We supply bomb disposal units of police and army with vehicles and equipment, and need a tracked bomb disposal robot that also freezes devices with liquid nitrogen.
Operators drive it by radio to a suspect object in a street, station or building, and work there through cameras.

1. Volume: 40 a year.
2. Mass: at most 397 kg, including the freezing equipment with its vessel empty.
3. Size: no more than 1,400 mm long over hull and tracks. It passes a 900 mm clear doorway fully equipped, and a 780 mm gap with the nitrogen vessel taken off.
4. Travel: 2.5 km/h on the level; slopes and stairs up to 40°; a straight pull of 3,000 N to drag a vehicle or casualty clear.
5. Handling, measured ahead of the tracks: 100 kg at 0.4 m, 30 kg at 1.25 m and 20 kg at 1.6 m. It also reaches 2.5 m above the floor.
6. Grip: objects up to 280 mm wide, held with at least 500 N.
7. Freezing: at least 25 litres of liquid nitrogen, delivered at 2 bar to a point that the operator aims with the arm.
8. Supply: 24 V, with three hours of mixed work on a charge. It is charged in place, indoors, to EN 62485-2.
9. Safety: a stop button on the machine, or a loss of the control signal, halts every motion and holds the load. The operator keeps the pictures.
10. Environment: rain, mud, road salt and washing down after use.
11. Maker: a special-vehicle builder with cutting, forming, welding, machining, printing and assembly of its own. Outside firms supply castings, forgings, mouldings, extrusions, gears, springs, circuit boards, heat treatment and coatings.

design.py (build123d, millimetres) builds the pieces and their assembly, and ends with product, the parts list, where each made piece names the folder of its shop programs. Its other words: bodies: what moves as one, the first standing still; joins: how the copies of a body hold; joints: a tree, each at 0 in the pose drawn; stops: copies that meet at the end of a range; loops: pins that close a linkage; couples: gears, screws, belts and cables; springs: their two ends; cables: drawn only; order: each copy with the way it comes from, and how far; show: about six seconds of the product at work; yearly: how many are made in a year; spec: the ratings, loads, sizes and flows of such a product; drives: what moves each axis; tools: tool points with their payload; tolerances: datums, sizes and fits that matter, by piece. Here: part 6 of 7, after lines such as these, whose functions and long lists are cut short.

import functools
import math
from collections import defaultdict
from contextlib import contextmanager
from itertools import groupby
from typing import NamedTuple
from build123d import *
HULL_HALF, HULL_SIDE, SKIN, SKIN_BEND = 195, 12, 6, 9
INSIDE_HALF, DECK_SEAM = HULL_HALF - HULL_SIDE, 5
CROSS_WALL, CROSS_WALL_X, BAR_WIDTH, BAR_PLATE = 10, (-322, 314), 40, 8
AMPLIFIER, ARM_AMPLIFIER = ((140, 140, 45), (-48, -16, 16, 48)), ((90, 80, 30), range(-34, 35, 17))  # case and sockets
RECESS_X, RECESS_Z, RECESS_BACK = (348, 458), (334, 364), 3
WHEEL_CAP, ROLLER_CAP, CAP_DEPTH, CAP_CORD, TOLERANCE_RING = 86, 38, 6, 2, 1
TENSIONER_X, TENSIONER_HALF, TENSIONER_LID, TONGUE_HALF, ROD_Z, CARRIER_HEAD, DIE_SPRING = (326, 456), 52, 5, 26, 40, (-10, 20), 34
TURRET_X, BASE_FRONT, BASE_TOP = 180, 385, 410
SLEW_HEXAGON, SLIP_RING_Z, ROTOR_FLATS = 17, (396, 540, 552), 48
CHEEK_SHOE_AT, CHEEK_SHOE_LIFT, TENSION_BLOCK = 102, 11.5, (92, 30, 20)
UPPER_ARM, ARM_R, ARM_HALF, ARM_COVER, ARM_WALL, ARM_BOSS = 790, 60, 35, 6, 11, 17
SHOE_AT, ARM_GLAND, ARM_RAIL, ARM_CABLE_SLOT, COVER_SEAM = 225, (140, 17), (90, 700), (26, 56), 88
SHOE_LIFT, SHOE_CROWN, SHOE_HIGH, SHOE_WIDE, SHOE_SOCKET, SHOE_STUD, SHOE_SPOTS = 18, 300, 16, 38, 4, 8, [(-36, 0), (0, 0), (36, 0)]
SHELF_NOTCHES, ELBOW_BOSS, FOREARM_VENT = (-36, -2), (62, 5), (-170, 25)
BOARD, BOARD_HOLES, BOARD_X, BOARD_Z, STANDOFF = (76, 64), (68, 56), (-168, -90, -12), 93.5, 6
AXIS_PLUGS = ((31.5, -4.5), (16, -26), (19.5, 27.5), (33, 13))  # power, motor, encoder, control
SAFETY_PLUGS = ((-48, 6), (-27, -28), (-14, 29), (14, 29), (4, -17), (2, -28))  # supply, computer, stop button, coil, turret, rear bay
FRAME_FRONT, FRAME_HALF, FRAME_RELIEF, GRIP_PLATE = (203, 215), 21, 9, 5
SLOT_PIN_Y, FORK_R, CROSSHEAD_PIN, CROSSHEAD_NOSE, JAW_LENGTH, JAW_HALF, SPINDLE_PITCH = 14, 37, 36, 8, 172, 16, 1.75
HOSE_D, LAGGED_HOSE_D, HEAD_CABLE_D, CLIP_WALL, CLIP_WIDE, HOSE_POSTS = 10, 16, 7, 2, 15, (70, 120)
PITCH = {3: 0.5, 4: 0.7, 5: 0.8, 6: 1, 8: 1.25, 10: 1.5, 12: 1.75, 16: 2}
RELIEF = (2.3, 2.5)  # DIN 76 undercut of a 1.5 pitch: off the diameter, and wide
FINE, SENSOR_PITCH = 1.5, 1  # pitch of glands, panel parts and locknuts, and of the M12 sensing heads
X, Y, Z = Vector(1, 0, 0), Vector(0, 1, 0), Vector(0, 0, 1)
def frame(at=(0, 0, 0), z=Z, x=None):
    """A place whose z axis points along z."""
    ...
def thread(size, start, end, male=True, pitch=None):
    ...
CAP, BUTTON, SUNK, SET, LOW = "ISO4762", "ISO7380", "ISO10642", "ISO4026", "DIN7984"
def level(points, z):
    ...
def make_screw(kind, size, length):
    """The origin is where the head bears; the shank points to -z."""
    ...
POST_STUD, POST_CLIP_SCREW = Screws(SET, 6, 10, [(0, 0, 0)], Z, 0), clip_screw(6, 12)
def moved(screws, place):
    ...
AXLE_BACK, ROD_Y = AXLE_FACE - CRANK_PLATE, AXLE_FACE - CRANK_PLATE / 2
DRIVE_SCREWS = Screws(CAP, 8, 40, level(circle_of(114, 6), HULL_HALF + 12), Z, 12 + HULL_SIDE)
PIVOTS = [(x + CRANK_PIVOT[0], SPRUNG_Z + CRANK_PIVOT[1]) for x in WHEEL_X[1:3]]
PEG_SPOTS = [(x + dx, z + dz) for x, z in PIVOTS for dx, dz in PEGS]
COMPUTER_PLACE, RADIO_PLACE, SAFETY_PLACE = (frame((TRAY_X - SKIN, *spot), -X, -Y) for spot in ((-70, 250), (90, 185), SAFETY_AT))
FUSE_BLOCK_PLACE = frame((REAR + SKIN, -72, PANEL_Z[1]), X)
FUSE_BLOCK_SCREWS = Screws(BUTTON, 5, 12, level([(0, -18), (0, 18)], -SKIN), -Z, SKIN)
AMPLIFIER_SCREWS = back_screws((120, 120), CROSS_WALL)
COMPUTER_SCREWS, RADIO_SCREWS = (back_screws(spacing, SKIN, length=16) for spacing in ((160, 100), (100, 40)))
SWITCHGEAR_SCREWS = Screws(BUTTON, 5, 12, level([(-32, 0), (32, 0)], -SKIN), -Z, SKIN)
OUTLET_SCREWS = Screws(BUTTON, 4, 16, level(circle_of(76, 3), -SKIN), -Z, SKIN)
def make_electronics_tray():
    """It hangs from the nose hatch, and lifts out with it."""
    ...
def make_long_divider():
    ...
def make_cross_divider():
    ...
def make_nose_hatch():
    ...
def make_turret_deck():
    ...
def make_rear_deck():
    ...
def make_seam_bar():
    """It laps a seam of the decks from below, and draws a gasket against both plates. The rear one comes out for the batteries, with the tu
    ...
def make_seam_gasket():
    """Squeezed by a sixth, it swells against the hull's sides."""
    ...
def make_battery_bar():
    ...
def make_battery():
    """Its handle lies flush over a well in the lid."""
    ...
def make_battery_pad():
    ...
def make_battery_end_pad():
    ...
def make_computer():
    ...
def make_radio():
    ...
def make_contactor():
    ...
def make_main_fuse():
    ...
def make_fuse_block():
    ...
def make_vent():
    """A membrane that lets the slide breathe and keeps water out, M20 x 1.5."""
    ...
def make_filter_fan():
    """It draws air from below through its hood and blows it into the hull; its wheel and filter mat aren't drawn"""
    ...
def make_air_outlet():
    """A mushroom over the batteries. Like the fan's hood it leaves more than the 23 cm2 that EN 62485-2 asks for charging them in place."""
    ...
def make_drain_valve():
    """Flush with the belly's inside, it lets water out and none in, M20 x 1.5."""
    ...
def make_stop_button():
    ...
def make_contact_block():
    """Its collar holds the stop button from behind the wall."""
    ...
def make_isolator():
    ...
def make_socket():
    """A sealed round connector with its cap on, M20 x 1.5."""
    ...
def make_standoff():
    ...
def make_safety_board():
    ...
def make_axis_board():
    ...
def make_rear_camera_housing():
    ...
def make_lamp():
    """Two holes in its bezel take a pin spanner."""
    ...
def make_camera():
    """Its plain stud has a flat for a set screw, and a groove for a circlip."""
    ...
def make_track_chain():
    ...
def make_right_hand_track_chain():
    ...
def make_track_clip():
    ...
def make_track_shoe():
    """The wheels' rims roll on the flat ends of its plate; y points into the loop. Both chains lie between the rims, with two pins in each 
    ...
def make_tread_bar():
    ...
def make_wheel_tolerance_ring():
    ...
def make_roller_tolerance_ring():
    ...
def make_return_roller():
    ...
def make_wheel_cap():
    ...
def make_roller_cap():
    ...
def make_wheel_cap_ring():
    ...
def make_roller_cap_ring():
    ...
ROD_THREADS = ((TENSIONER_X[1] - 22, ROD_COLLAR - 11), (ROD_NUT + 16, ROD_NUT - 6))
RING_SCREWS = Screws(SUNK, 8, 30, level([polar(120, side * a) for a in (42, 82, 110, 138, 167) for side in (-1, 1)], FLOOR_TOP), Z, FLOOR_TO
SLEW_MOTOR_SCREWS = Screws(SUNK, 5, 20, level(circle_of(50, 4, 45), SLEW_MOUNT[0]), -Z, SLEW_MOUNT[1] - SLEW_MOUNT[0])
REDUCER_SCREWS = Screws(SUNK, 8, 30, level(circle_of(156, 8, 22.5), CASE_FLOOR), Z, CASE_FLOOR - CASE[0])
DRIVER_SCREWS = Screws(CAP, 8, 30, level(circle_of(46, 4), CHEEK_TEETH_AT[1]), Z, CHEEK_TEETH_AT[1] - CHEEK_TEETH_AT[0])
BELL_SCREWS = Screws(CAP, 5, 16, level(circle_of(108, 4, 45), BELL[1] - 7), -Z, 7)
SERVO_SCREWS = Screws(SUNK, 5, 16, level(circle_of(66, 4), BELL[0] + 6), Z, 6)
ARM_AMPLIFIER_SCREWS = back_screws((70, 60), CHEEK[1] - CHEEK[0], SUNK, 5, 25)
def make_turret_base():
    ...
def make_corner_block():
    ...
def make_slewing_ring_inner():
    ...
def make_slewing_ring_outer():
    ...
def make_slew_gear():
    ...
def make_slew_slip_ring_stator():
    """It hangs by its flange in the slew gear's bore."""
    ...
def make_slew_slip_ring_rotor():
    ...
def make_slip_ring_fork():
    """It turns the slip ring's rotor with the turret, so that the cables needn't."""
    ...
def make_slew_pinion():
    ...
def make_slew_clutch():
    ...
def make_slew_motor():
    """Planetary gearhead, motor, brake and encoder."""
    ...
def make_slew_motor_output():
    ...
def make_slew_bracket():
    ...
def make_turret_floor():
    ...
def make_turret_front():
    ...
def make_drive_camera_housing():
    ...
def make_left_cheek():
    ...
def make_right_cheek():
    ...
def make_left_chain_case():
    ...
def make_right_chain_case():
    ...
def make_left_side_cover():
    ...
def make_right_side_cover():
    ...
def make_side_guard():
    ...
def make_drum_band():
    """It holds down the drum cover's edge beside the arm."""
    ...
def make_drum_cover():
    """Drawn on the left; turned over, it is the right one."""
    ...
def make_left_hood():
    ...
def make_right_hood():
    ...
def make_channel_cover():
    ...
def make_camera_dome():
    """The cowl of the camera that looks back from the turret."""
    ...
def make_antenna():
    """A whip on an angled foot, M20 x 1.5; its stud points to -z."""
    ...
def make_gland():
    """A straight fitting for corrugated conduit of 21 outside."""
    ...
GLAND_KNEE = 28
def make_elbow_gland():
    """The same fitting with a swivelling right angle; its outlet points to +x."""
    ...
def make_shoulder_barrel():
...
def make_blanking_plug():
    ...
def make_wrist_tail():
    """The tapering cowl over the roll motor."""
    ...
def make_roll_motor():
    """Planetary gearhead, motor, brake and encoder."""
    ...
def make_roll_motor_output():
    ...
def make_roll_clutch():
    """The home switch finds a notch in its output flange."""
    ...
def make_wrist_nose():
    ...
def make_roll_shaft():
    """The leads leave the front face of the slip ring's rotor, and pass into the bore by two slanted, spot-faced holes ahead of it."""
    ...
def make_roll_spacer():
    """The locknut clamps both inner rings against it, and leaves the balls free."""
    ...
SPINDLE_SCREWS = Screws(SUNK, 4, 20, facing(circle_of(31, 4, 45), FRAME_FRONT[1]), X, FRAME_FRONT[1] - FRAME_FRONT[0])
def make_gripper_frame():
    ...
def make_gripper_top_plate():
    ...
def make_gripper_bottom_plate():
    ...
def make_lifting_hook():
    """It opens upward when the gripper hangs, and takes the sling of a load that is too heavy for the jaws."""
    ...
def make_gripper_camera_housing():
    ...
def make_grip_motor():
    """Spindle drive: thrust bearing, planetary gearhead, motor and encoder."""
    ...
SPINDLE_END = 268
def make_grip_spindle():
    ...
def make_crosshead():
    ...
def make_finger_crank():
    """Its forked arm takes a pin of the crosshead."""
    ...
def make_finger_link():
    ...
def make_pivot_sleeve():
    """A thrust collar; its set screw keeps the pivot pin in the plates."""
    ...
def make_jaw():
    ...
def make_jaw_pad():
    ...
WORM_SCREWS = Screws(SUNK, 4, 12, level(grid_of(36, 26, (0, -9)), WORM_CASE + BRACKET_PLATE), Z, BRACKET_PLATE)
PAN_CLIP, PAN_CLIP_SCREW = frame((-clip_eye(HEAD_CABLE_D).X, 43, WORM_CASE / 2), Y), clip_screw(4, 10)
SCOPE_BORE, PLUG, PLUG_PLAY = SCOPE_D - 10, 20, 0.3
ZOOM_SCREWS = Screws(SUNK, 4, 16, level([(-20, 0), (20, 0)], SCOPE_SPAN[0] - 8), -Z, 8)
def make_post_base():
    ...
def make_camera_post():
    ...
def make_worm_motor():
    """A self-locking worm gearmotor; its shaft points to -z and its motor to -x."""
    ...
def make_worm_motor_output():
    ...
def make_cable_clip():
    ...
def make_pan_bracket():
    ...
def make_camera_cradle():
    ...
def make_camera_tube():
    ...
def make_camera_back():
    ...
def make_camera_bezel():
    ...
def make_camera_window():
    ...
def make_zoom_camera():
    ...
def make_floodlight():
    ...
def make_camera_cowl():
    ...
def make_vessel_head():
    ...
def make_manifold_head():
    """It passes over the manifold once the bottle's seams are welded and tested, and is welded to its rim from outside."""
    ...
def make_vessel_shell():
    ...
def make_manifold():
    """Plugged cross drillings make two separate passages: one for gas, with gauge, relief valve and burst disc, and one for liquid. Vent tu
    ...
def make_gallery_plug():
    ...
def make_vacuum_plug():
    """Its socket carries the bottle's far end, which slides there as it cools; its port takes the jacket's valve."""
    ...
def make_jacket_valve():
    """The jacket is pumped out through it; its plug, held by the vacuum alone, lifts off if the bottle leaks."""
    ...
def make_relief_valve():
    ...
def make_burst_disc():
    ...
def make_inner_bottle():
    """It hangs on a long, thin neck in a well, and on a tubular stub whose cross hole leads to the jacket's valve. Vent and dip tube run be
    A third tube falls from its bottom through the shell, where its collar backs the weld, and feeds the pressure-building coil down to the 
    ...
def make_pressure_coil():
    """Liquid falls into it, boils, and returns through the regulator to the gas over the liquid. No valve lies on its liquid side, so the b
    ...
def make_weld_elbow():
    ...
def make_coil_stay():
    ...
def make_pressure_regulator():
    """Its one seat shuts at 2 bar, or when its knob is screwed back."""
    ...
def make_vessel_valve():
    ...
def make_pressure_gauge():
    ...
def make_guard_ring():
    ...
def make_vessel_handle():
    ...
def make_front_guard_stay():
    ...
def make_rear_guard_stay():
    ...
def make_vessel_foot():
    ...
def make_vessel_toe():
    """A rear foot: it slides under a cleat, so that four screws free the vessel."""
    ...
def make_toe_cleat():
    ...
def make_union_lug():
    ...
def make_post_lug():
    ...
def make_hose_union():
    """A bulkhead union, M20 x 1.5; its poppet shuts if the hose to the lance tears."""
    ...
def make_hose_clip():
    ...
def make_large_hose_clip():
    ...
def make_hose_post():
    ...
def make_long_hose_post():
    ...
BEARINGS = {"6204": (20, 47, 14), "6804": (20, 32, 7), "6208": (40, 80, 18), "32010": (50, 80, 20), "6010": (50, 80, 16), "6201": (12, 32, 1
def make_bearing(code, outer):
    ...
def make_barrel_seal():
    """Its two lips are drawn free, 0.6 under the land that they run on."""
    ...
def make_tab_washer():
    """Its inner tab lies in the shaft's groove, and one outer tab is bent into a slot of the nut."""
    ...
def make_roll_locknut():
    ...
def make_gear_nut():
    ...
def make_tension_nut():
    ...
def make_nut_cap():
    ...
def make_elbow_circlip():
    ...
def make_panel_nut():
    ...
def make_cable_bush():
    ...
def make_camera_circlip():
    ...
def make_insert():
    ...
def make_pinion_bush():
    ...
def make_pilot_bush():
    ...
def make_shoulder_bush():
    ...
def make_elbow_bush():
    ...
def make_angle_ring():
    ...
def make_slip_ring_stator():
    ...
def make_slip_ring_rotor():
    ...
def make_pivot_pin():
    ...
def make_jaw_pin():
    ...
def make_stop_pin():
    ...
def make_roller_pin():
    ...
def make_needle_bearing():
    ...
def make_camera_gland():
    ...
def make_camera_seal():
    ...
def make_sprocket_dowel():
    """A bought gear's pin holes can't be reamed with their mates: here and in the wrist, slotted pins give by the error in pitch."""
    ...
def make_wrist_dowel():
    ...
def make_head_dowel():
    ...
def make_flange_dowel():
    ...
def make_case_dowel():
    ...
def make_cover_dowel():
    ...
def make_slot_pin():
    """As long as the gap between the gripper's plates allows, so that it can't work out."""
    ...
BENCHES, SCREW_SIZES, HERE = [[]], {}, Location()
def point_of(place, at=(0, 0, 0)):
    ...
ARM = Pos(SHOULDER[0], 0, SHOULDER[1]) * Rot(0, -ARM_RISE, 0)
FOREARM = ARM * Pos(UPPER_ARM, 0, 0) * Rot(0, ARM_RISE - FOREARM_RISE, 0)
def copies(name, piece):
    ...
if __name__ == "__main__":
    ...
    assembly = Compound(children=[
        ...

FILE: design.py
        *copies("Wheel tolerance ring", make_wheel_tolerance_ring()),  # Wheel tolerance ring
        *copies("Wheel cap", make_wheel_cap()),  # Wheel cap
        *copies("Wheel cap ring", make_wheel_cap_ring()),  # Wheel cap ring
        *copies("Bearing 6804 inner ring", make_bearing("6804", outer=False)),  # Bearing 6804 inner ring
        *copies("Bearing 6804 outer ring", make_bearing("6804", outer=True)),  # Bearing 6804 outer ring
        *copies("Return roller", make_return_roller()),  # Return roller
        *copies("Roller tolerance ring", make_roller_tolerance_ring()),  # Roller tolerance ring
        *copies("Roller cap", make_roller_cap()),  # Roller cap
        *copies("Roller cap ring", make_roller_cap_ring()),  # Roller cap ring
        *copies("Track chain", make_track_chain()),  # Track chain
        *copies("Track shoe", make_track_shoe()),  # Track shoe
        *copies("Right hand track chain", make_right_hand_track_chain()),  # Right hand track chain
        *copies("Track clip", make_track_clip()),  # Track clip
        *copies("Tread bar", make_tread_bar()),  # Tread bar
        *copies("Contactor", make_contactor()),  # Contactor
        *copies("Main fuse", make_main_fuse()),  # Main fuse
        *copies("Cable bush", make_cable_bush()),  # Cable bush
        *copies("Rear camera housing", make_rear_camera_housing()),  # Rear camera housing
        *copies("Lamp", make_lamp()),  # Lamp
        *copies("Camera", make_camera()),  # Camera
        *copies("Fuse block", make_fuse_block()),  # Fuse block
        *copies("Socket", make_socket()),  # Socket
        *copies("Vent", make_vent()),  # Vent
        *copies("Stop button", make_stop_button()),  # Stop button
        *copies("Contact block", make_contact_block()),  # Contact block
        *copies("Isolator", make_isolator()),  # Isolator
        *copies("Long divider", make_long_divider()),  # Long divider
        *copies("Cross divider", make_cross_divider()),  # Cross divider
        *copies("Battery end pad", make_battery_end_pad()),  # Battery end pad
        *copies("Battery pad", make_battery_pad()),  # Battery pad
        *copies("Battery", make_battery()),  # Battery
        *copies("Battery bar", make_battery_bar()),  # Battery bar
        *copies("Turret deck", make_turret_deck()),  # Turret deck
        *copies("Turret base", make_turret_base()),  # Turret base
        *copies("Corner block", make_corner_block()),  # Corner block
        *copies("Nose hatch", make_nose_hatch()),  # Nose hatch
        *copies("Electronics tray", make_electronics_tray()),  # Electronics tray
        *copies("Computer", make_computer()),  # Computer
        *copies("Radio", make_radio()),  # Radio
        *copies("Standoff", make_standoff()),  # Standoff
        *copies("Safety board", make_safety_board()),  # Safety board
        *copies("Rear deck", make_rear_deck()),  # Rear deck
        *copies("Seam bar", make_seam_bar()),  # Seam bar
        *copies("Seam gasket", make_seam_gasket()),  # Seam gasket
        *copies("Filter fan", make_filter_fan()),  # Filter fan
        *copies("Air outlet", make_air_outlet()),  # Air outlet
        *copies("Drain valve", make_drain_valve()),  # Drain valve
        *copies("Slewing ring inner", make_slewing_ring_inner()),  # Slewing ring inner
        *copies("Slewing ring outer", make_slewing_ring_outer()),  # Slewing ring outer
        *copies("Turret floor", make_turret_floor()),  # Turret floor
        *copies("Slew gear", make_slew_gear()),  # Slew gear
        *copies("Slew slip ring stator", make_slew_slip_ring_stator()),  # Slew slip ring stator
        *copies("Slew slip ring rotor", make_slew_slip_ring_rotor()),  # Slew slip ring rotor
        *copies("Pinion bush", make_pinion_bush()),  # Pinion bush
        *copies("Sensor", make_sensor()),  # Sensor
        *copies("Left chain case", make_left_chain_case()),  # Left chain case
        *copies("Shoulder barrel", make_shoulder_barrel()),  # Shoulder barrel
        *copies("Reducer case", make_reducer_case()),  # Reducer case
        *copies("Reducer output", make_reducer_output()),  # Reducer output
        *copies("Reducer input", make_reducer_input()),  # Reducer input
        *copies("Arm clutch", make_arm_clutch()),  # Arm clutch
        *copies("Clutch bell", make_clutch_bell()),  # Clutch bell
        *copies("Arm servo", make_arm_servo()),  # Arm servo
        *copies("Arm servo output", make_arm_servo_output()),  # Arm servo output
        *copies("Left cheek", make_left_cheek()),  # Left cheek
        *copies("Arm amplifier", make_arm_amplifier()),  # Arm amplifier
        *copies("Slew bracket", make_slew_bracket()),  # Slew bracket
        *copies("Slew motor", make_slew_motor()),  # Slew motor
        *copies("Slew motor output", make_slew_motor_output()),  # Slew motor output
        *copies("Slew clutch", make_slew_clutch()),  # Slew clutch
        *copies("Slew pinion", make_slew_pinion()),  # Slew pinion
        *copies("Bearing 32010 inner ring", make_bearing("32010", outer=False)),  # Bearing 32010 inner ring
        *copies("Bearing 32010 outer ring", make_bearing("32010", outer=True)),  # Bearing 32010 outer ring
        *copies("Shoulder shaft", make_shoulder_shaft()),  # Shoulder shaft
        *copies("Angle ring", make_angle_ring()),  # Angle ring
        *copies("Sprocket spacer", make_sprocket_spacer()),  # Sprocket spacer
        *copies("Barrel seal", make_barrel_seal()),  # Barrel seal
        *copies("Tab washer", make_tab_washer()),  # Tab washer
        *copies("Cheek sprocket", make_cheek_sprocket()),  # Cheek sprocket
        *copies("Driver sprocket", make_driver_sprocket()),  # Driver sprocket
        *copies("Sprocket dowel", make_sprocket_dowel()),  # Sprocket dowel
        *copies("Tension block", make_tension_block()),  # Tension block
        *copies("Tension nut", make_tension_nut()),  # Tension nut
        *copies("Chain shoe", make_chain_shoe()),  # Chain shoe
        *copies("Shoulder chain", make_shoulder_chain()),  # Shoulder chain
        *copies("Case dowel", make_case_dowel()),  # Case dowel
        *copies("Left side cover", make_left_side_cover()),  # Left side cover
        *copies("Panel nut", make_panel_nut()),  # Panel nut
        *copies("Turret front", make_turret_front()),  # Turret front
        *copies("Slip ring fork", make_slip_ring_fork()),  # Slip ring fork
        *copies("Drive camera housing", make_drive_camera_housing()),  # Drive camera housing
        *copies("Channel cover", make_channel_cover()),  # Channel cover
        *copies("Upper arm", make_upper_arm()),  # Upper arm
        *copies("Arm band", make_arm_band()),  # Arm band
        *copies("Arm rail", make_arm_rail()),  # Arm rail
        *copies("Arm strip", make_arm_strip()),  # Arm strip
        *copies("Cable saddle", make_cable_saddle()),  # Cable saddle
        *copies("Flange dowel", make_flange_dowel()),  # Flange dowel
        *copies("Pilot bush", make_pilot_bush()),  # Pilot bush
        *copies("Bearing 6010 inner ring", make_bearing("6010", outer=False)),  # Bearing 6010 inner ring
        *copies("Bearing 6010 outer ring", make_bearing("6010", outer=True)),  # Bearing 6010 outer ring
        *copies("Nut cap", make_nut_cap()),  # Nut cap
        *copies("Forearm", make_forearm()),  # Forearm
        *copies("Elbow shaft", make_elbow_shaft()),  # Elbow shaft
        *copies("Axis board", make_axis_board()),  # Axis board
        *copies("Junction block", make_junction_block()),  # Junction block
        *copies("Chain anchor", make_chain_anchor()),  # Chain anchor
        *copies("Home switch", make_home_switch()),  # Home switch
        *copies("Guide pad", make_guide_pad()),  # Guide pad
        *copies("Roller pin", make_roller_pin()),  # Roller pin
        *copies("Slide roller", make_slide_roller()),  # Slide roller
        *copies("Needle bearing", make_needle_bearing()),  # Needle bearing
        *copies("Slide tube", make_slide_tube()),  # Slide tube
        *copies("Wrist head", make_wrist_head()),  # Wrist head
        *copies("Pitch motor", make_pitch_motor()),  # Pitch motor
        *copies("Pitch motor output", make_pitch_motor_output()),  # Pitch motor output
        *copies("Wiper frame", make_wiper_frame()),  # Wiper frame
        *copies("Slide wiper", make_slide_wiper()),  # Slide wiper
        *copies("Nut carrier", make_nut_carrier()),  # Nut carrier
        *copies("Lead nut", make_lead_nut()),  # Lead nut
        *copies("Lead screw", make_lead_screw()),  # Lead screw
        *copies("Slide bulkhead", make_slide_bulkhead()),  # Slide bulkhead
        *copies("Bearing 6201 inner ring", make_bearing("6201", outer=False)),  # Bearing 6201 inner ring
        *copies("Bearing 6201 outer ring", make_bearing("6201", outer=True)),  # Bearing 6201 outer ring
        *copies("Slide motor", make_slide_motor()),  # Slide motor
        *copies("Slide motor output", make_slide_motor_output()),  # Slide motor output
        *copies("Gear key", make_gear_key()),  # Gear key
        *copies("Bearing retainer", make_bearing_retainer()),  # Bearing retainer
        *copies("Slide gear", make_slide_gear()),  # Slide gear
        *copies("Gear nut", make_gear_nut()),  # Gear nut
        *copies("Forearm cover", make_forearm_cover()),  # Forearm cover
        *copies("Lance clamp", make_lance_clamp()),  # Lance clamp
        *copies("Cover dowel", make_cover_dowel()),  # Cover dowel
        *copies("Pitch clutch", make_pitch_clutch()),  # Pitch clutch
        *copies("Wrist body", make_wrist_body()),  # Wrist body
        *copies("Wrist dowel", make_wrist_dowel()),  # Wrist dowel
        *copies("Wrist screw", make_wrist_screw()),  # Wrist screw
        *copies("Blanking plug", make_blanking_plug()),  # Blanking plug

        *copies("Wave gear case", make_wave_gear_case()),  # Wave gear case
        *copies("Wave gear output", make_wave_gear_output()),  # Wave gear output
        *copies("Wave generator", make_wave_generator()),  # Wave generator
        *copies("Head dowel", make_head_dowel()),  # Head dowel
        *copies("Guard tube", make_guard_tube()),  # Guard tube
        *copies("Roll motor", make_roll_motor()),  # Roll motor
        *copies("Roll motor output", make_roll_motor_output()),  # Roll motor output
        *copies("Roll clutch", make_roll_clutch()),  # Roll clutch
        *copies("Wrist tail", make_wrist_tail()),  # Wrist tail
        *copies("Gripper frame", make_gripper_frame()),  # Gripper frame
        *copies("Grip motor", make_grip_motor()),  # Grip motor
        *copies("Grip spindle", make_grip_spindle()),  # Grip spindle
        *copies("Roll shaft", make_roll_shaft()),  # Roll shaft
        *copies("Crosshead", make_crosshead()),  # Crosshead
        *copies("Slot pin", make_slot_pin()),  # Slot pin
        *copies("Gripper bottom plate", make_gripper_bottom_plate()),  # Gripper bottom plate
        *copies("Lifting hook", make_lifting_hook()),  # Lifting hook
        *copies("Jaw", make_jaw()),  # Jaw
        *copies("Jaw pad", make_jaw_pad()),  # Jaw pad
        *copies("Finger crank", make_finger_crank()),  # Finger crank
        *copies("Jaw pin", make_jaw_pin()),  # Jaw pin
        *copies("Finger link", make_finger_link()),  # Finger link
        *copies("Pivot sleeve", make_pivot_sleeve()),  # Pivot sleeve
        *copies("Gripper top plate", make_gripper_top_plate()),  # Gripper top plate
        *copies("Pivot pin", make_pivot_pin()),  # Pivot pin
        *copies("Stop pin", make_stop_pin()),  # Stop pin
        *copies("Gripper camera housing", make_gripper_camera_housing()),  # Gripper camera housing
        *copies("Bearing 6006 inner ring", make_bearing("6006", outer=False)),  # Bearing 6006 inner ring
        *copies("Bearing 6006 outer ring", make_bearing("6006", outer=True)),  # Bearing 6006 outer ring
        *copies("Wrist nose", make_wrist_nose()),  # Wrist nose
        *copies("Roll spacer", make_roll_spacer()),  # Roll spacer
        *copies("Roll locknut", make_roll_locknut()),  # Roll locknut
        *copies("Slip ring stator", make_slip_ring_stator()),  # Slip ring stator
        *copies("Slip ring rotor", make_slip_ring_rotor()),  # Slip ring rotor
        *copies("Pitch encoder stator", make_pitch_encoder_stator()),  # Pitch encoder stator
        *copies("Pitch encoder rotor", make_pitch_encoder_rotor()),  # Pitch encoder rotor
        *copies("Head lid", make_head_lid()),  # Head lid
        *copies("Arm sprocket", make_arm_sprocket()),  # Arm sprocket
        *copies("Elbow circlip", make_elbow_circlip()),  # Elbow circlip
        *copies("Arm chain", make_arm_chain()),  # Arm chain
        *copies("Shoulder plate", make_shoulder_plate()),  # Shoulder plate
        *copies("Shoulder bush", make_shoulder_bush()),  # Shoulder bush
        *copies("Right chain case", make_right_chain_case()),  # Right chain case
        *copies("Right cheek", make_right_cheek()),  # Right cheek
        *copies("Elbow drive shaft", make_elbow_drive_shaft()),  # Elbow drive shaft
        *copies("Elbow drive chain", make_elbow_drive_chain()),  # Elbow drive chain
        *copies("Right side cover", make_right_side_cover()),  # Right side cover
        *copies("Side guard", make_side_guard()),  # Side guard
        *copies("Arm cover", make_arm_cover()),  # Arm cover
        *copies("Elbow bush", make_elbow_bush()),  # Elbow bush
        *copies("Elbow cap", make_elbow_cap()),  # Elbow cap
        *copies("Drum cover", make_drum_cover()),  # Drum cover
        *copies("Drum band", make_drum_band()),  # Drum band
        *copies("Left hood", make_left_hood()),  # Left hood
        *copies("Gland", make_gland()),  # Gland
        *copies("Antenna", make_antenna()),  # Antenna
        *copies("Right hood", make_right_hood()),  # Right hood
        *copies("Camera dome", make_camera_dome()),  # Camera dome
        *copies("Insert", make_insert()),  # Insert
        *copies("Camera circlip", make_camera_circlip()),  # Camera circlip
        *copies("Elbow gland", make_elbow_gland()),  # Elbow gland
        *copies("Post base", make_post_base()),  # Post base
        *copies("Camera post", make_camera_post()),  # Camera post
        *copies("Pan bracket", make_pan_bracket()),  # Pan bracket
        *copies("Cable clip", make_cable_clip()),  # Cable clip
        *copies("Worm motor", make_worm_motor()),  # Worm motor
        *copies("Worm motor output", make_worm_motor_output()),  # Worm motor output
        *copies("Camera cradle", make_camera_cradle()),  # Camera cradle
        *copies("Camera tube", make_camera_tube()),  # Camera tube
        *copies("Camera back", make_camera_back()),  # Camera back
        *copies("Camera seal", make_camera_seal()),  # Camera seal
        *copies("Zoom camera", make_zoom_camera()),  # Zoom camera
        *copies("Camera gland", make_camera_gland()),  # Camera gland
        *copies("Camera bezel", make_camera_bezel()),  # Camera bezel
        *copies("Camera window", make_camera_window()),  # Camera window
        *copies("Camera cowl", make_camera_cowl()),  # Camera cowl
        *copies("Floodlight", make_floodlight()),  # Floodlight
        *copies("Lance tube", make_lance_tube()),  # Lance tube
        *copies("Lance nozzle", make_lance_nozzle()),  # Lance nozzle
        *copies("Lance valve", make_lance_valve()),  # Lance valve
        *copies("Toe cleat", make_toe_cleat()),  # Toe cleat
        *copies("Vessel head", make_vessel_head()),  # Vessel head
        *copies("Manifold head", make_manifold_head()),  # Manifold head
        *copies("Manifold", make_manifold()),  # Manifold
        *copies("Gallery plug", make_gallery_plug()),  # Gallery plug
        *copies("Inner bottle", make_inner_bottle()),  # Inner bottle
        *copies("Vessel shell", make_vessel_shell()),  # Vessel shell
        *copies("Vacuum plug", make_vacuum_plug()),  # Vacuum plug
        *copies("Front guard stay", make_front_guard_stay()),  # Front guard stay
        *copies("Rear guard stay", make_rear_guard_stay()),  # Rear guard stay
        *copies("Guard ring", make_guard_ring()),  # Guard ring
        *copies("Vessel foot", make_vessel_foot()),  # Vessel foot
        *copies("Vessel toe", make_vessel_toe()),  # Vessel toe
        *copies("Vessel handle", make_vessel_handle()),  # Vessel handle
        *copies("Union lug", make_union_lug()),  # Union lug
        *copies("Post lug", make_post_lug()),  # Post lug
        *copies("Coil stay", make_coil_stay()),  # Coil stay
        *copies("Pressure coil", make_pressure_coil()),  # Pressure coil
        *copies("Weld elbow", make_weld_elbow()),  # Weld elbow
        *copies("Pressure regulator", make_pressure_regulator()),  # Pressure regulator
        *copies("Vessel valve", make_vessel_valve()),  # Vessel valve
        *copies("Relief valve", make_relief_valve()),  # Relief valve
        *copies("Burst disc", make_burst_disc()),  # Burst disc
        *copies("Pressure gauge", make_pressure_gauge()),  # Pressure gauge
        *copies("Jacket valve", make_jacket_valve()),  # Jacket valve
        *copies("Hose union", make_hose_union()),  # Hose union
        *copies("Hose clip", make_hose_clip()),  # Hose clip
        *copies("Large hose clip", make_large_hose_clip()),  # Large hose clip
        *copies("Hose post", make_hose_post()),  # Hose post
        *copies("Long hose post", make_long_hose_post()),  # Long hose post
        *copies("Button screw M4x10", make_screw(BUTTON, 4, 10)),  # Button screw M4x10
        *copies("Button screw M4x12", make_screw(BUTTON, 4, 12)),  # Button screw M4x12
        *copies("Button screw M4x16", make_screw(BUTTON, 4, 16)),  # Button screw M4x16
        *copies("Button screw M4x8", make_screw(BUTTON, 4, 8)),  # Button screw M4x8
        *copies("Button screw M5x12", make_screw(BUTTON, 5, 12)),  # Button screw M5x12
        *copies("Button screw M5x16", make_screw(BUTTON, 5, 16)),  # Button screw M5x16
        *copies("Button screw M5x8", make_screw(BUTTON, 5, 8)),  # Button screw M5x8
        *copies("Button screw M6x12", make_screw(BUTTON, 6, 12)),  # Button screw M6x12
        *copies("Button screw M6x20", make_screw(BUTTON, 6, 20)),  # Button screw M6x20
        *copies("Button screw M6x35", make_screw(BUTTON, 6, 35)),  # Button screw M6x35
        *copies("Button screw M6x8", make_screw(BUTTON, 6, 8)),  # Button screw M6x8
        *copies("Cap screw M3x12", make_screw(CAP, 3, 12)),  # Cap screw M3x12
        *copies("Cap screw M3x6", make_screw(CAP, 3, 6)),  # Cap screw M3x6
        *copies("Cap screw M4x12", make_screw(CAP, 4, 12)),  # Cap screw M4x12
        *copies("Cap screw M4x16", make_screw(CAP, 4, 16)),  # Cap screw M4x16
        *copies("Cap screw M5x12", make_screw(CAP, 5, 12)),  # Cap screw M5x12
        *copies("Cap screw M5x16", make_screw(CAP, 5, 16)),  # Cap screw M5x16
        *copies("Cap screw M5x25", make_screw(CAP, 5, 25)),  # Cap screw M5x25
        *copies("Cap screw M5x30", make_screw(CAP, 5, 30)),  # Cap screw M5x30
        *copies("Cap screw M5x40", make_screw(CAP, 5, 40)),  # Cap screw M5x40
        *copies("Cap screw M6x10", make_screw(CAP, 6, 10)),  # Cap screw M6x10
        *copies("Cap screw M6x110", make_screw(CAP, 6, 110)),  # Cap screw M6x110
        *copies("Cap screw M6x20", make_screw(CAP, 6, 20)),  # Cap screw M6x20
        *copies("Cap screw M6x22", make_screw(CAP, 6, 22)),  # Cap screw M6x22
        *copies("Cap screw M6x35", make_screw(CAP, 6, 35)),  # Cap screw M6x35
        *copies("Cap screw M8x30", make_screw(CAP, 8, 30)),  # Cap screw M8x30
        *copies("Cap screw M8x40", make_screw(CAP, 8, 40)),  # Cap screw M8x40
        *copies("Cap screw M8x70", make_screw(CAP, 8, 70)),  # Cap screw M8x70
        *copies("Cap screw M8x90", make_screw(CAP, 8, 90)),  # Cap screw M8x90
        *copies("Countersunk screw M3x20", make_screw(SUNK, 3, 20)),  # Countersunk screw M3x20
        *copies("Countersunk screw M3x25", make_screw(SUNK, 3, 25)),  # Countersunk screw M3x25
        *copies("Countersunk screw M3x8", make_screw(SUNK, 3, 8)),  # Countersunk screw M3x8
        *copies("Countersunk screw M4x12", make_screw(SUNK, 4, 12)),  # Countersunk screw M4x12
        *copies("Countersunk screw M4x16", make_screw(SUNK, 4, 16)),  # Countersunk screw M4x16
        *copies("Countersunk screw M4x20", make_screw(SUNK, 4, 20)),  # Countersunk screw M4x20
        *copies("Countersunk screw M5x16", make_screw(SUNK, 5, 16)),  # Countersunk screw M5x16
        *copies("Countersunk screw M5x20", make_screw(SUNK, 5, 20)),  # Countersunk screw M5x20
        *copies("Countersunk screw M5x25", make_screw(SUNK, 5, 25)),  # Countersunk screw M5x25
        *copies("Countersunk screw M6x16", make_screw(SUNK, 6, 16)),  # Countersunk screw M6x16
        *copies("Countersunk screw M6x25", make_screw(SUNK, 6, 25)),  # Countersunk screw M6x25
        *copies("Countersunk screw M6x30", make_screw(SUNK, 6, 30)),  # Countersunk screw M6x30
        *copies("Countersunk screw M8x20", make_screw(SUNK, 8, 20)),  # Countersunk screw M8x20
        *copies("Countersunk screw M8x25", make_screw(SUNK, 8, 25)),  # Countersunk screw M8x25
        *copies("Countersunk screw M8x30", make_screw(SUNK, 8, 30)),  # Countersunk screw M8x30
        *copies("Set screw M12x16", make_screw(SET, 12, 16)),  # Set screw M12x16
        *copies("Set screw M4x12", make_screw(SET, 4, 12)),  # Set screw M4x12
        *copies("Set screw M4x4", make_screw(SET, 4, 4)),  # Set screw M4x4
        *copies("Set screw M4x6", make_screw(SET, 4, 6)),  # Set screw M4x6
        *copies("Set screw M6x10", make_screw(SET, 6, 10)),  # Set screw M6x10
        *copies("Set screw M6x6", make_screw(SET, 6, 6)),  # Set screw M6x6
        *copies("Set screw M6x8", make_screw(SET, 6, 8)),  # Set screw M6x8
        *copies("Set screw M8x20", make_screw(SET, 8, 20)),  # Set screw M8x20
        *copies("Set screw M8x40", make_screw(SET, 8, 40)),  # Set screw M8x40
        *copies("Set screw M8x50", make_screw(SET, 8, 50)),  # Set screw M8x50
    ])

# ======================================================================== The product

AL, SHEET_AL, INOX = "aluminium 6061-T6", "aluminium 5052-H32", "stainless steel 304"
ALLOY, C45, S355, HARD_PLATE = "alloy steel 42CrMo4", "steel C45", "structural steel S355", "wear steel 450 HB"
BLUE, BLACK, GREY, SILVER, RED = "#1c3f9c paint", "#161618 paint", "#8c8c8e paint", "#b4b4b6 paint", "#d8261c plastic"
MADE = {
    (SHEET_AL, BLUE): ["Hull side", "Belly", "Rear cross wall", "Front cross wall", "Nose hatch", "Turret deck", "Rear deck", "Recess back", "Nose rib"],
    (SHEET_AL, "aluminium"): ["Long divider", "Cross divider", "Electronics tray"],
    (SHEET_AL, BLACK): ["Left hood", "Right hood", "Drum cover", "Drum band", "Channel cover", "Left side cover", "Right side cover", "Side guard", "Arm band", "Wiper frame", "Pan bracket"],
    (AL, BLACK): ["Rear camera housing", "Tensioner block", "Drive housing", "Turret base", "Corner block", "Toe cleat", "Turret floor", "Turret front", "Drive camera housing", "Left cheek", "Right cheek",
                  "Left chain case", "Right chain case", "Upper arm", "Shoulder plate", "Arm cover", "Elbow cap", "Arm rail", "Arm strip", "Forearm", "Forearm cover", "Lance clamp", "Camera post", "Camera cradle", "Jaw"],
    (AL, GREY): ["Sprocket dish", "Sprocket drum", "Gripper frame", "Gripper top plate", "Gripper bottom plate", "Finger link", "Camera bezel"],
    (AL, SILVER): ["Head lid", "Wrist body", "Gripper camera housing"],
    (AL, "#44444c paint"): ["Camera tube", "Camera back", "Wrist nose"],
    (AL, "#5a2428 paint"): ["Post base"],
    (AL, "aluminium"): ["Battery bar", "Seam bar", "Slew bracket", "Slip ring fork", "Tension block", "Cable saddle", "Shoulder barrel", "Clutch bell", "Slide bulkhead", "Nut carrier", "Slide tube", "Wrist head"],
    ("aluminium 7075-T6", BLACK): ["Wheel bracket"],
    (S355, "blackened steel"): ["Bell crank", "Crank hub", "Tensioner lid"],
    (S355, "zinc steel"): ["Tow eye", "Tow plate", "Axle washer", "Bearing retainer", "Lifting hook"],
    (C45, "zinc steel"): ["Sprocket spacer", "Drive spacer", "Roll spacer", "Slide roller"],
    (C45, "blackened steel"): ["Slide gear"],
    (HARD_PLATE, "zinc steel"): ["Sprocket ring"],
    (HARD_PLATE, "blackened steel"): ["Driver sprocket"],
    (ALLOY, "blackened steel"): ["Track shoe", "Wheel axle", "Idler carrier", "Tension rod", "Drive shaft", "Slew gear", "Slew pinion", "Cheek sprocket", "Arm sprocket", "Chain shoe",
                                 "Shoulder shaft", "Elbow drive shaft", "Elbow shaft", "Roll shaft"],
    (ALLOY, "zinc steel"): ["Crank pivot", "Spring peg", "Finger crank"],
    (INOX, "stainless steel"): ["Vessel head", "Manifold head", "Vessel shell", "Manifold", "Vacuum plug", "Guard ring", "Front guard stay", "Rear guard stay", "Vessel foot", "Vessel toe",
                                "Union lug", "Post lug", "Coil stay", "Pressure coil", "Lance tube", "Guard tube"],
    (INOX, BLACK): ["Lance nozzle"],
    (INOX, "#d8261c paint"): ["Vessel handle"],
    ("spring steel", "blackened steel"): ["Suspension spring"],
    ("phosphor bronze", "bronze"): ["Crosshead", "Pivot sleeve"],
    ("acetal (POM)", "#2c2c32 plastic"): ["Wheel cap", "Roller cap", "Guide pad"],
    ("acetal (POM)", "#8c8c8e plastic"): ["Road wheel", "Return roller"],
    ("rubber NR", "black rubber"): ["Tread bar", "Jaw pad", "Slide wiper"],
    ("rubber EPDM", "black rubber"): ["Seam gasket"],
    ("foam", "black rubber"): ["Battery pad", "Battery end pad"],
    ("PA12", BLACK): ["Camera dome"],
    ("PA12", SILVER): ["Wrist tail"],
    ("PA12", RED): ["Camera cowl"],
    ("FR4", "green plastic"): ["Safety board", "Axis board"],
}


def stud(size, z0, z1=0, pitch=FINE):
    return [thread(size, (0, 0, z1), (0, 0, z0), pitch=pitch)]


def bore_thread(size, length, pitch=FINE):
    return [thread(size, (0, 0, 0), (0, 0, length), False, pitch)]


def bought(what, grams, finish="steel", material="steel", threads=None, **more):
    return {"bought": what, "grams": grams, "finish": finish, "material": material, **({"threads": threads} if threads else {}), **more}


ATTACHMENT_CHAIN = "roller chain 10B-1 with extended, grooved pins, 170 pitches with connecting link"
TRACK_MOTOR = "planetary geared motor 24 V 800 W, 56:1, with spring brake and encoder"
SLEWING_RING = "sealed four-point slewing ring 270 x 90 x 32, with index hole"
SLEW_MOTOR = "planetary geared motor 24 V 150 W, 360:1, 90 N m, with brake and multi-turn absolute encoder"
SLEW_SLIP_RING = "flanged slip ring with 4 ways of 50 A, 2 of 20 A, 30 for control, bus and video, and one coaxial"
REDUCER_UNIT = "cycloidal reducer 161:1, 1100 N m at 2 rpm"
ARM_SERVO = "flat servo geared motor 24 V 350 W, 10:1, with brake and encoder"
LEAD_SCREW = "lead screw Tr16 x 4 with flanged bronze nut"
SLIDE_MOTOR = "planetary geared motor 24 V 100 W, 10:1, with slip clutch and encoder"
PITCH_MOTOR = "bevel geared motor 24 V 90 W, 12:1, hollow output, with brake and encoder"
WAVE_GEAR = "housed strain wave reducer size 32, 138 x 61, 120:1, 281 N m mean and 459 N m at start and stop, with through bore, crossed roller bearing and tapped output flange"
PITCH_ENCODER = "hollow absolute encoder 3.3 V, 12 bit, with PWM output"
ROLL_MOTOR = "planetary geared motor 24 V 60 W, 400:1, with brake and encoder"
GRIP_MOTOR = "spindle geared motor 24 V 50 W, 53:1, M12 spindle, with encoder"
WORM_MOTOR = "worm geared motor 24 V 10 W, 600:1, with absolute encoder and CAN driver"
SLIP_RING = "through-bore slip ring 25 x 55 x 38, 2 ways of 5 A and 8 of 2 A"
GEAR_STUB_THREAD = stud(10, -GEAR_HUB - 8, 0.5 - GEAR_HUB, PITCH[10])
BOUGHT = {
    "Battery": bought("gel battery 12 V 85 Ah, group 27, with carrying handle and insulating pole caps", 26200, "dark grey plastic", "PP"),
    "Track amplifier": bought("four-quadrant servo amplifier 24 V 100 A with brake output", 900, "aluminium", "aluminium", AMPLIFIER_SCREWS.threads()),
    "Arm amplifier": bought("servo amplifier 24 V 30 A with brake output", 280, "aluminium", "aluminium", ARM_AMPLIFIER_SCREWS.threads()),
    "Computer": bought("fanless computer 24 V 25 W with CAN, video switch and fibre port", 1100, "black paint", "aluminium", COMPUTER_SCREWS.threads()),
    "Radio": bought("data and video radio 24 V 12 W", 300, "aluminium", "aluminium", RADIO_SCREWS.threads()),
    "Contactor": bought("sealed contactor 200 A, 24 V coil, with auxiliary contact", 430, "black plastic", "PA6-GF30", SWITCHGEAR_SCREWS.threads()),
    "Main fuse": bought("fuse 200 A in holder", 120, "black plastic", "PA6-GF30", SWITCHGEAR_SCREWS.threads()),
    "Fuse block": bought("split fuse block with negative bar and plug-in ways, fuses 50 A, 50 A, 30 A, 20 A, 15 A and 1 A", 220, "black plastic", "PA6-GF30", FUSE_BLOCK_SCREWS.threads()),
    "Vent": bought("membrane vent M20 x 1.5", 8, "black plastic", "PA6", stud(20, -SKIN)),
    "Filter fan": bought("brushless filter fan 24 V 1.5 W, 15 m3/h, with splash hood and gasket", 130, "black plastic", "PA6"),
    "Air outlet": bought("mushroom vent 60 with filter mat and gasket", 55, "black plastic", "PA6", OUTLET_SCREWS.threads()),
    "Drain valve": bought("one-way drain plug M20 x 1.5", 25, "stainless steel", INOX, stud(20, -SKIN)),
    "Stop button": bought("emergency stop button for a 22.3 mm hole, IEC 60947-5-5", 45, RED, "PA6", stud(22, -SKIN - 10)),
    "Contact block": bought("break contact block 24 V 3 A with fixing collar", 35, "black plastic", "PA6", [thread(22, (0, 0, -SKIN), (0, 0, -SKIN - 12), False, FINE)]),
    "Isolator": bought("battery isolator switch 24 V 200 A, flange mount, two M10 studs", 290, RED, "PA6"),
    "Socket": bought("sealed round connector M20 with cap", 45, "nickel", "brass", stud(20, -14)),
    "Gland": bought("straight conduit fitting NW 17, M20 x 1.5", 12, "black plastic", "PA6", stud(20, -10)),
    "Elbow gland": bought("swivelling elbow conduit fitting NW 17, M20 x 1.5", 22, "black plastic", "PA6", stud(20, -10)),
    "Antenna": bought("whip antenna on angled foot", 140, "white plastic", "PVC", stud(20, -12)),
    "Panel nut": bought("panel nut M20 x 1.5", 8, "nickel", "brass", bore_thread(20, 5)),
    "Standoff": bought("hexagon standoff M3 x 6, male and female", 1.3, "brass", "brass", [*stud(3, -4, pitch=PITCH[3]), thread(3, (0, 0, STANDOFF), (0, 0, 1), False)]),
    "Lamp": bought("sealed LED lamp 24 V 5 W", 45, "white plastic", "aluminium", stud(16, -10)),
    "Camera": bought("sealed colour camera 24 V 1 W", 30, "black plastic", "aluminium"),
    "Zoom camera": bought("zoom camera block 24 V 5 W", 480, "black plastic", "aluminium", ZOOM_SCREWS.threads()),
    "Camera window": bought("glass disc 71 x 4", 40, "clear", "glass"),
    "Floodlight": bought("sealed floodlight 24 V 20 W", 380, "aluminium", "aluminium"),
    "Sensor": bought("magnetic sensing head M12 x 1, 24 V", 25, "nickel", "brass", stud(12, 0, 30, SENSOR_PITCH)),
    "Angle ring": bought("magnetic absolute encoder ring 50 x 66", 90),
    "Track chain": bought(f"{ATTACHMENT_CHAIN}, left-hand", 2900, "blackened steel"),
    "Right hand track chain": bought(f"{ATTACHMENT_CHAIN}, right-hand", 2900, "blackened steel"),
    "Track clip": {"bought": "DIN6799 4", "finish": "blackened steel"},
    "Wheel tolerance ring": bought("corrugated tolerance ring 47 x 49 x 14", 5, "stainless steel", "spring steel"),
    "Roller tolerance ring": bought("corrugated tolerance ring 32 x 34 x 7", 1.7, "stainless steel", "spring steel"),
    "Shoulder chain": bought("heavy roller chain 16B-1H, 80 kN, 34 pitches with connecting link", 2700, "blackened steel"),
    "Elbow drive chain": bought("heavy roller chain 16B-1H, 80 kN, 34 pitches with connecting link, for the elbow", 2700, "blackened steel"),
    "Arm chain": bought("duplex roller chain 12B-2, 58 kN, 87 pitches, closed by a chain turnbuckle with left- and right-hand M12 end bolts of class 10.9", 4200, "blackened steel"),
    "Track motor": bought(TRACK_MOTOR, 9000, "dark grey paint", threads=DRIVE_SCREWS.threads()),
    "Track motor output": bought(TRACK_MOTOR, 750),
    "Drive key": bought("parallel key DIN 6885 A 10 x 8 x 40", 24),
    "Gear key": bought("parallel key DIN 6885 A 4 x 4 x 12", 1.4),
    "Shaft seal": bought("shaft seal 50 x 80 x 8", 45, "black rubber", "rubber NBR"),
    "Barrel seal": bought("shaft seal with dust lip 58 x 80 x 8", 35, "black rubber", "rubber NBR"),
    "Tab washer": bought("tab washer MB8, DIN 5406", 11),
    "Circlip": bought("circlip DIN 471 20 x 1.2", 1.3, "blackened steel", "spring steel", flexible=True),
    "Die spring": bought("die spring ISO 10243 red 20 x 38, 129 N/mm, fitted at 34", 32, "#d8261c paint", "spring steel"),
    "Wheel cap ring": {"bought": f"ORING {WHEEL_CAP - 2 * CAP_CORD}x{CAP_CORD}"},
    "Roller cap ring": {"bought": f"ORING {ROLLER_CAP - 2 * CAP_CORD}x{CAP_CORD}"},
    "Crank bush": bought("flanged plain bush 20 x 23 x 15", 15, "bronze", "bronze"),
    "Pinion bush": bought("flanged plain bush 20 x 23 x 12", 14, "bronze", "bronze"),
    "Pilot bush": bought("flanged plain bush 30 x 34 x 12", 30, "bronze", "bronze"),
    "Shoulder bush": bought("flanged plain bush 50 x 55 x 8", 42, "bronze", "bronze"),
    "Elbow bush": bought("flanged plain bush 35 x 39 x 8", 28, "bronze", "bronze"),
    "Locknut": bought("locknut KM8, M40 x 1.5", 85, threads=bore_thread(40, 9)),
    "Roll locknut": bought("locknut KM6, M30 x 1.5", 43, threads=bore_thread(30, 7)),
    "Cable bush": bought("rubber cable bush for a 12 mm hole", 1, "black rubber", "rubber NBR"),
    "Camera circlip": bought("circlip DIN 471 16 x 1", 0.7, "blackened steel", "spring steel", flexible=True),
    "Insert": {"bought": "INSERT M4x8"},
    "Rod nut": {"bought": "ISO7040 M10"},
    "Lock screw": bought("brass-tipped set screw M6 x 8", 1.3, "blackened steel", threads=stud(6, -7, pitch=PITCH[6])),
    "Gear nut": {"bought": "ISO4035 M10"},
    "Tension nut": {"bought": "ISO4032 M8", "finish": "blackened steel"},
    "Nut cap": bought("push-on cap for an M8 nut", 3, "black plastic", "PE"),
    "Elbow circlip": bought("circlip DIN 471 40 x 1.75", 8, "blackened steel", "spring steel", flexible=True),
    "Pivot pin": bought("hardened dowel ISO 8734 10 x 50", 31),
    "Jaw pin": bought("hardened dowel ISO 8734 10 x 32", 20),
    "Slot pin": bought("hardened dowel ISO 8734 8 x 40", 16),
    "Sprocket dowel": bought("spring pin ISO 8752 8 x 30", 7, "blackened steel", "spring steel"),
    "Wrist dowel": bought("spring pin ISO 8752 8 x 24", 5.5, "blackened steel", "spring steel"),
    "Head dowel": bought("spring pin ISO 8752 6 x 16", 2.2, "blackened steel", "spring steel"),
    "Flange dowel": bought("hardened dowel ISO 8734 8 x 24", 9.4),
    "Case dowel": bought("hardened dowel with pulling thread ISO 8735 8 x 60", 22),
    "Cover dowel": bought("hardened dowel ISO 8734 6 x 16", 3.5),
    "Hook pin": bought("spring pin ISO 8752 8 x 14", 3, "blackened steel", "spring steel"),
    "Slewing ring inner": bought(SLEWING_RING, 3600),
    "Slewing ring outer": bought(SLEWING_RING, 4200, "#3a3a36 paint", threads=RING_SCREWS.threads()),
    "Slew motor": bought(SLEW_MOTOR, 2700, "dark grey paint", threads=SLEW_MOTOR_SCREWS.threads()),
    "Slew motor output": bought(SLEW_MOTOR, 130),
    "Slew clutch": bought("friction slip clutch 125 N m with hexagon bores", 420),
    "Slew slip ring stator": bought(SLEW_SLIP_RING, 950, "aluminium", "aluminium"),
    "Slew slip ring rotor": bought(SLEW_SLIP_RING, 850, "aluminium", "aluminium"),
    "Reducer case": bought(REDUCER_UNIT, 6200, threads=REDUCER_SCREWS.threads() + BELL_SCREWS.threads()),
    "Reducer output": bought(REDUCER_UNIT, 2900, threads=DRIVER_SCREWS.threads()),
    "Reducer input": bought(REDUCER_UNIT, 110),
    "Arm clutch": bought("friction slip clutch, settable 4 to 12 N m, with D-bore hubs", 190),
    "Arm servo": bought(ARM_SERVO, 1900, "dark grey paint", threads=SERVO_SCREWS.threads()),
    "Arm servo output": bought(ARM_SERVO, 40),
    "Lead screw": bought(LEAD_SCREW, 600, threads=GEAR_STUB_THREAD),
    "Lead nut": bought(LEAD_SCREW, 110, "bronze", "bronze"),
    "Slide motor": bought(SLIDE_MOTOR, 1350, "dark grey paint", threads=SLIDE_MOTOR_SCREWS.seen_from(SLIDE_MOTOR_PLACE).threads()),
    "Slide motor output": bought(SLIDE_MOTOR, 65, threads=GEAR_STUB_THREAD),
    "Pitch motor": bought(PITCH_MOTOR, 1150, "dark grey paint", threads=PITCH_MOTOR_SCREWS.threads() + moved(ENCODER_SCREWS, PITCH_AXIS).threads()),
    "Pitch motor output": bought(PITCH_MOTOR, 95),
    "Pitch clutch": bought("hollow friction slip clutch 3 N m with D-bore hubs", 100),
    "Wave gear case": bought(WAVE_GEAR, 1950, threads=HEAD_SCREWS.seen_from(PITCH_AXIS).threads()),
    "Wave gear output": bought(WAVE_GEAR, 900, threads=WRIST_SCREWS.threads()),
    "Wave generator": bought(WAVE_GEAR, 350),
    "Wrist screw": bought("low head cap screw DIN 7984 M10 x 20, class 10.9", 19, "zinc steel", threads=stud(10, -WRIST_SCREWS.length, pitch=PITCH[10])),
    "Blanking plug": bought("flush sealing plug for a 17 mm hole", 1, "#b4b4b6 plastic", "rubber EPDM"),
    "Roll motor": bought(ROLL_MOTOR, 1200, "dark grey paint", threads=ROLL_MOTOR_SCREWS.threads()),
    "Roll motor output": bought(ROLL_MOTOR, 60),
    "Roll clutch": bought("friction slip clutch 60 N m with hexagon bore and stub", 220),
    "Slip ring stator": bought(SLIP_RING, 90, "black plastic", "PBT-GF30"),
    "Slip ring rotor": bought(SLIP_RING, 70, "brass", "brass"),
    "Pitch encoder stator": bought(PITCH_ENCODER, 14, "black plastic", "PBT-GF30"),
    "Pitch encoder rotor": bought(PITCH_ENCODER, 8),
    "Home switch": bought("flat inductive switch 3.3 V, side-sensing", 6, "black plastic", "PBT-GF30"),
    "Junction block": bought("plug-in junction block, 12 ways, one of them with a 3 A fuse", 14, "dark grey plastic", "PA6"),
    "Chain anchor": bought("steel end bracket with strain relief for a 15 x 14 energy chain", 16, "zinc steel"),
    "Needle bearing": bought("drawn cup needle bearing HK1012, 10 x 14 x 12", 5),
    "Roller pin": bought("hardened dowel ISO 8734 10 x 100", 62),
    "Stop pin": bought("spring pin ISO 8752 10 x 50", 19, "blackened steel", "spring steel"),
    "Camera gland": {"bought": "GLAND M12"},
    "Camera seal": {"bought": f"ORING {SCOPE_BORE - 2 * CAP_CORD}x{CAP_CORD}"},
    "Grip motor": bought(GRIP_MOTOR, 480, "dark grey paint", threads=SPINDLE_SCREWS.seen_from(frame(z=X)).threads()),
    "Grip spindle": bought(GRIP_MOTOR, 70, threads=stud(12, SPINDLE_END, FRAME_FRONT[0] + 6, SPINDLE_PITCH)),
    "Worm motor": bought(WORM_MOTOR, 620, "#2a2a30 paint", "aluminium", WORM_SCREWS.threads() + moved(PAN_CLIP_SCREW, PAN_CLIP).threads()),
    "Worm motor output": bought(WORM_MOTOR, 70),
    "Lance valve": bought("cryogenic solenoid valve 24 V 8 W with relief and compression union", 350, "black paint", "brass"),
    "Inner bottle": bought("foil-wrapped stainless bottle for liquid nitrogen, 28 l, 4 bar, with dip tube, vent tube, bottom tube and end stub", 8200, "stainless steel", INOX),
    "Gallery plug": {"bought": "ISO4026 M8x8", "finish": "stainless steel"},
    "Jacket valve": bought("vacuum pump-out valve M16 x 1.5 with sealing ring and captive lift-off plug, relieves at 0.3 bar", 60, "stainless steel", INOX, stud(16, -8)),
    "Relief valve": bought("cryogenic relief valve 2.5 bar, M16 x 1.5 with sealing ring", 65, "brass", "brass", stud(16, -8)),
    "Burst disc": bought("burst disc 4 bar in a holder, M16 x 1.5 with sealing ring", 40, "brass", "brass", stud(16, -8)),
    "Vessel valve": bought("cryogenic hand valve M16 x 1.5 with sealing ring", 220, "brass", "brass", stud(16, -8)),
    "Pressure gauge": bought("pressure gauge 4 bar, M16 x 1.5 with sealing ring", 140, "stainless steel", "brass", stud(16, -8)),
    "Pressure regulator": bought("cryogenic pressure-building regulator, set to 2 bar, with shut-off knob, M16 x 1.5 with sealing ring and compression union for 8 mm tube", 320, "brass", "brass", stud(16, -8)),
    "Weld elbow": bought("socket weld elbow for 8 mm tube", 25, "stainless steel", INOX),
    "Hose union": bought("cryogenic bulkhead union M20 x 1.5 with self-resetting excess-flow valve", 90, "brass", "brass", stud(20, -14)),
    "Hose clip": bought("P-clip DIN 3016 for 10 mm, lined with PTFE", 8, "stainless steel", INOX),
    "Large hose clip": bought("P-clip DIN 3016 for 16 mm, lined with PTFE", 11, "stainless steel", INOX),
    "Cable clip": bought("P-clip DIN 3016 for 7 mm, cushioned", 6, "stainless steel", INOX),
    **{name: bought(f"hexagon spacer M6 x {length}, male and female", round(0.66 * length), "stainless steel", INOX, [*stud(6, -POST_STUD.length, pitch=PITCH[6]), *moved(POST_CLIP_SCREW, Pos(0, 0, length)).threads()])
       for name, length in zip(("Hose post", "Long hose post"), HOSE_POSTS)},
}
BEARING_GRAMS = {"6208": 370, "32010": 380, "6010": 260, "6006": 120}
for code, sizes in BEARINGS.items():
    for part_name, share in (("inner", 0.35), ("outer", 0.65)):
        kind = "taper roller" if code == "32010" else "sealed ball"
        BOUGHT[f"Bearing {code} {part_name} ring"] = bought(f"{kind} bearing {code}, {sizes[0]} x {sizes[1]} x {sizes[2]}", round(BEARING_GRAMS[code] * share)) if code in BEARING_GRAMS else {"bought": f"BEARING {code}"}

PLANNED_THREADS = {
    "Hull side": [thread(size, (x, -HULL_HALF, z), (x, -INSIDE_HALF, z), False, 1.5) for size, spots in ((10, PEG_SPOTS), (20, PIVOTS)) for x, z in spots],
    "Crank pivot": stud(20, INSIDE_HALF + 1, HULL_HALF - RELIEF[1]),
    "Spring peg": stud(10, INSIDE_HALF + 1, HULL_HALF - 2.5, PITCH[10]),
    "Tensioner block": [thread(10, (TENSIONER_X[1], side * ROD_Z, ROD_Y), (TENSIONER_X[1] - 30, side * ROD_Z, ROD_Y), False) for side in (-1, 1)],
    "Tension rod": [stud(10, *ends, PITCH[10])[0] for ends in ROD_THREADS],
    "Upper arm": [thread(8, spot, Vector(spot) + Z * ARM_WALL, False) for spot in TENSION_SPOTS[::2]],
    "Tension block": [thread(8, spot, Vector(spot) + Z * TENSION_BLOCK[2], False) for spot in level(SHOE_SPOTS[::2], BLOCK_BACK)],
    "Chain shoe": shoe_screws(40)[1].threads(),
}

# Each pair is screwed up tight, and its pin holes are reamed through both pieces; the two are marked and stay together.
REAMED_TOGETHER = [["Gripper top plate", "Gripper bottom plate"], ["Forearm cover", "Forearm"], *([name, "Upper arm"] for name in ("Shoulder shaft", "Shoulder plate", "Arm cover")),
                   *([name, "Turret floor"] for name in ("Left chain case", "Right chain case"))]


def stations_of(legs):
    """The points of legs (body, place, points) with their bodies, and the ways from each to the next."""
    stations = [(body, Vector(point_of(place, p))) for body, place, points in legs for p in points]
    return stations, [(b - a).normalized() for (_, a), (_, b) in zip(stations, stations[1:])]


def cable(diameter, *legs, finish="black rubber"):
    """A cable that hangs through the points of its legs."""
    stations, runs = stations_of(legs)
    ways = [(before + after).normalized() for before, after in zip(runs[:1] + runs, runs + runs[-1:])]
    return {"d": diameter, "finish": finish, "through": [[body, list(p), list(way)] for (body, p), way in zip(stations, ways)]}


def laid(diameter, *legs, bend=None, finish="black rubber"):
    """A cable that runs straight from point to point, and rounds each at three diameters' radius, or at bend."""
    stations, runs = stations_of(legs)
    marks = [(*stations[0], runs[0])]
    for (body, corner), before, after in zip(stations[1:], runs, runs[1:] + runs[-1:]):
        setback = (bend or 3 * diameter) * (after - before).length / (after + before).length
        for spot, way in ((corner - before * setback, before), (corner + after * setback, after)):
            if (spot - marks[-1][1]).length > 0.5:
                marks.append((body, spot, way))
    return {"d": diameter, "finish": finish, "through": [[body, list(p), list(way)] for body, p, way in marks]}


def in_hull(*points):
    return "hull", HERE, points


def in_turret(*points):
    return "turret", HERE, points


def in_forearm(*points):
    return "forearm", FOREARM, points


def plug(place, unit, k, reach=18):
    """The way out of a unit's k-th socket."""
    (_, width, height), sockets = unit
    return [point_of(place, (sockets[k], width / 4, height + 6 + z)) for z in (0, reach)]


def to_stator(start, dx, dy):
    """Along the lane under the deck, and up into the slew's slip ring."""
    return [(start, dy, LANE_Z), (TURRET_X + dx, dy, LANE_Z), (TURRET_X + dx, dy, SLIP_RING_Z[0])]


def from_rotor(x, y, z, onward):
    """Up from the slew's slip ring, and through a cheek's wall as far as onward."""
    return [(x, y, SLIP_RING_Z[2]), (x, y, z), (x, math.copysign(onward, y), z)]


def up_to(amplifier, k):
    """From below into an arm amplifier's k-th socket."""
    socket, corner = plug(amplifier, ARM_AMPLIFIER, k, 42)
    return [Vector(corner) - Z * 55, corner, socket]


def from_nose(way_out, y, z=None):
    """From a plug on the tray, with a loop that lets the hatch lift out, over the front cross wall."""
    _, start, height = way_out[0]
    return [way_out[0], (350, start, height), (350, y, z or LANE_Z), (CROSS_WALL_X[1] - 14, y, z or LANE_Z)]


def along_deck(way_out, side, tier, *onward):
    """From the nose bay to the rear bay, on the hull's side wall where it leaves the batteries free."""
    y, z = side * (INSIDE_HALF - 3.5), 352 + 6 * tier
    return in_hull(*from_nose(way_out, y - side * RECESS_BACK, z), (CROSS_WALL_X[1] - 50, y, z), (CROSS_WALL_X[0] - 20, y, z), *onward)


def fuse_stud(x, y, reach=22):
    return [point_of(FUSE_BLOCK_PLACE, (x, y, 34 + z)) for z in (0, reach)]


def safety_pad(k):
    return [point_of(SAFETY_PLACE, (*SAFETY_PLUGS[k], STANDOFF + z)) for z in (1.6, 40)]


def axis_pad(k, socket, side, y=80):
    """The way out of the k-th board's power (0), motor (1), encoder (2) or control (3) plug, at its rear (-1) or front (1)."""
    x, z = AXIS_PLUGS[socket]
    return [(BOARD_X[k] + side * x, height, BOARD_Z + z) for height in (FOREARM_FLOOR + STANDOFF + 1.6, y)]


def junction(x, z, y):
    """The way out of the junction block."""
    return [(x, FOREARM_FLOOR + JUNCTION_SCREWS.grip, z), (x, y, z)]


def into_brow(k):
    return [BROW_SOCKETS[k] - BROW_WAY * depth for depth in (26, 14)]


def up_the_arm(side, *onward):
    """From the conduit's fitting under the saddles, round under the elbow cap, through the elbow shaft and up through the shelf."""
    dz, floor = side * 3.6, ARM_FLOOR - 3.5
    start = [(ARM_GLAND[0] - dz, y, z) for y, z in ((ARM_GLAND[1] + 2.5, -ARM_R - GLAND_KNEE), (ARM_GLAND[1] + 2.5, 2 - ARM_INSIDE), (floor, -30), (floor, dz))]
    turn = [(UPPER_ARM + x, y, dz) for x, y in ((-88, floor), (-25.5, -56), (6, -56), (6, -20))]
    return ("upper arm", ARM, start + turn), in_forearm(*((0.8 * dz, y, 0.6 * dz) for y in (30, CHAIN_PLANE)), (SHELF_NOTCHES[0] - 1.5 + dz, CHAIN_PLANE, 48), *onward)
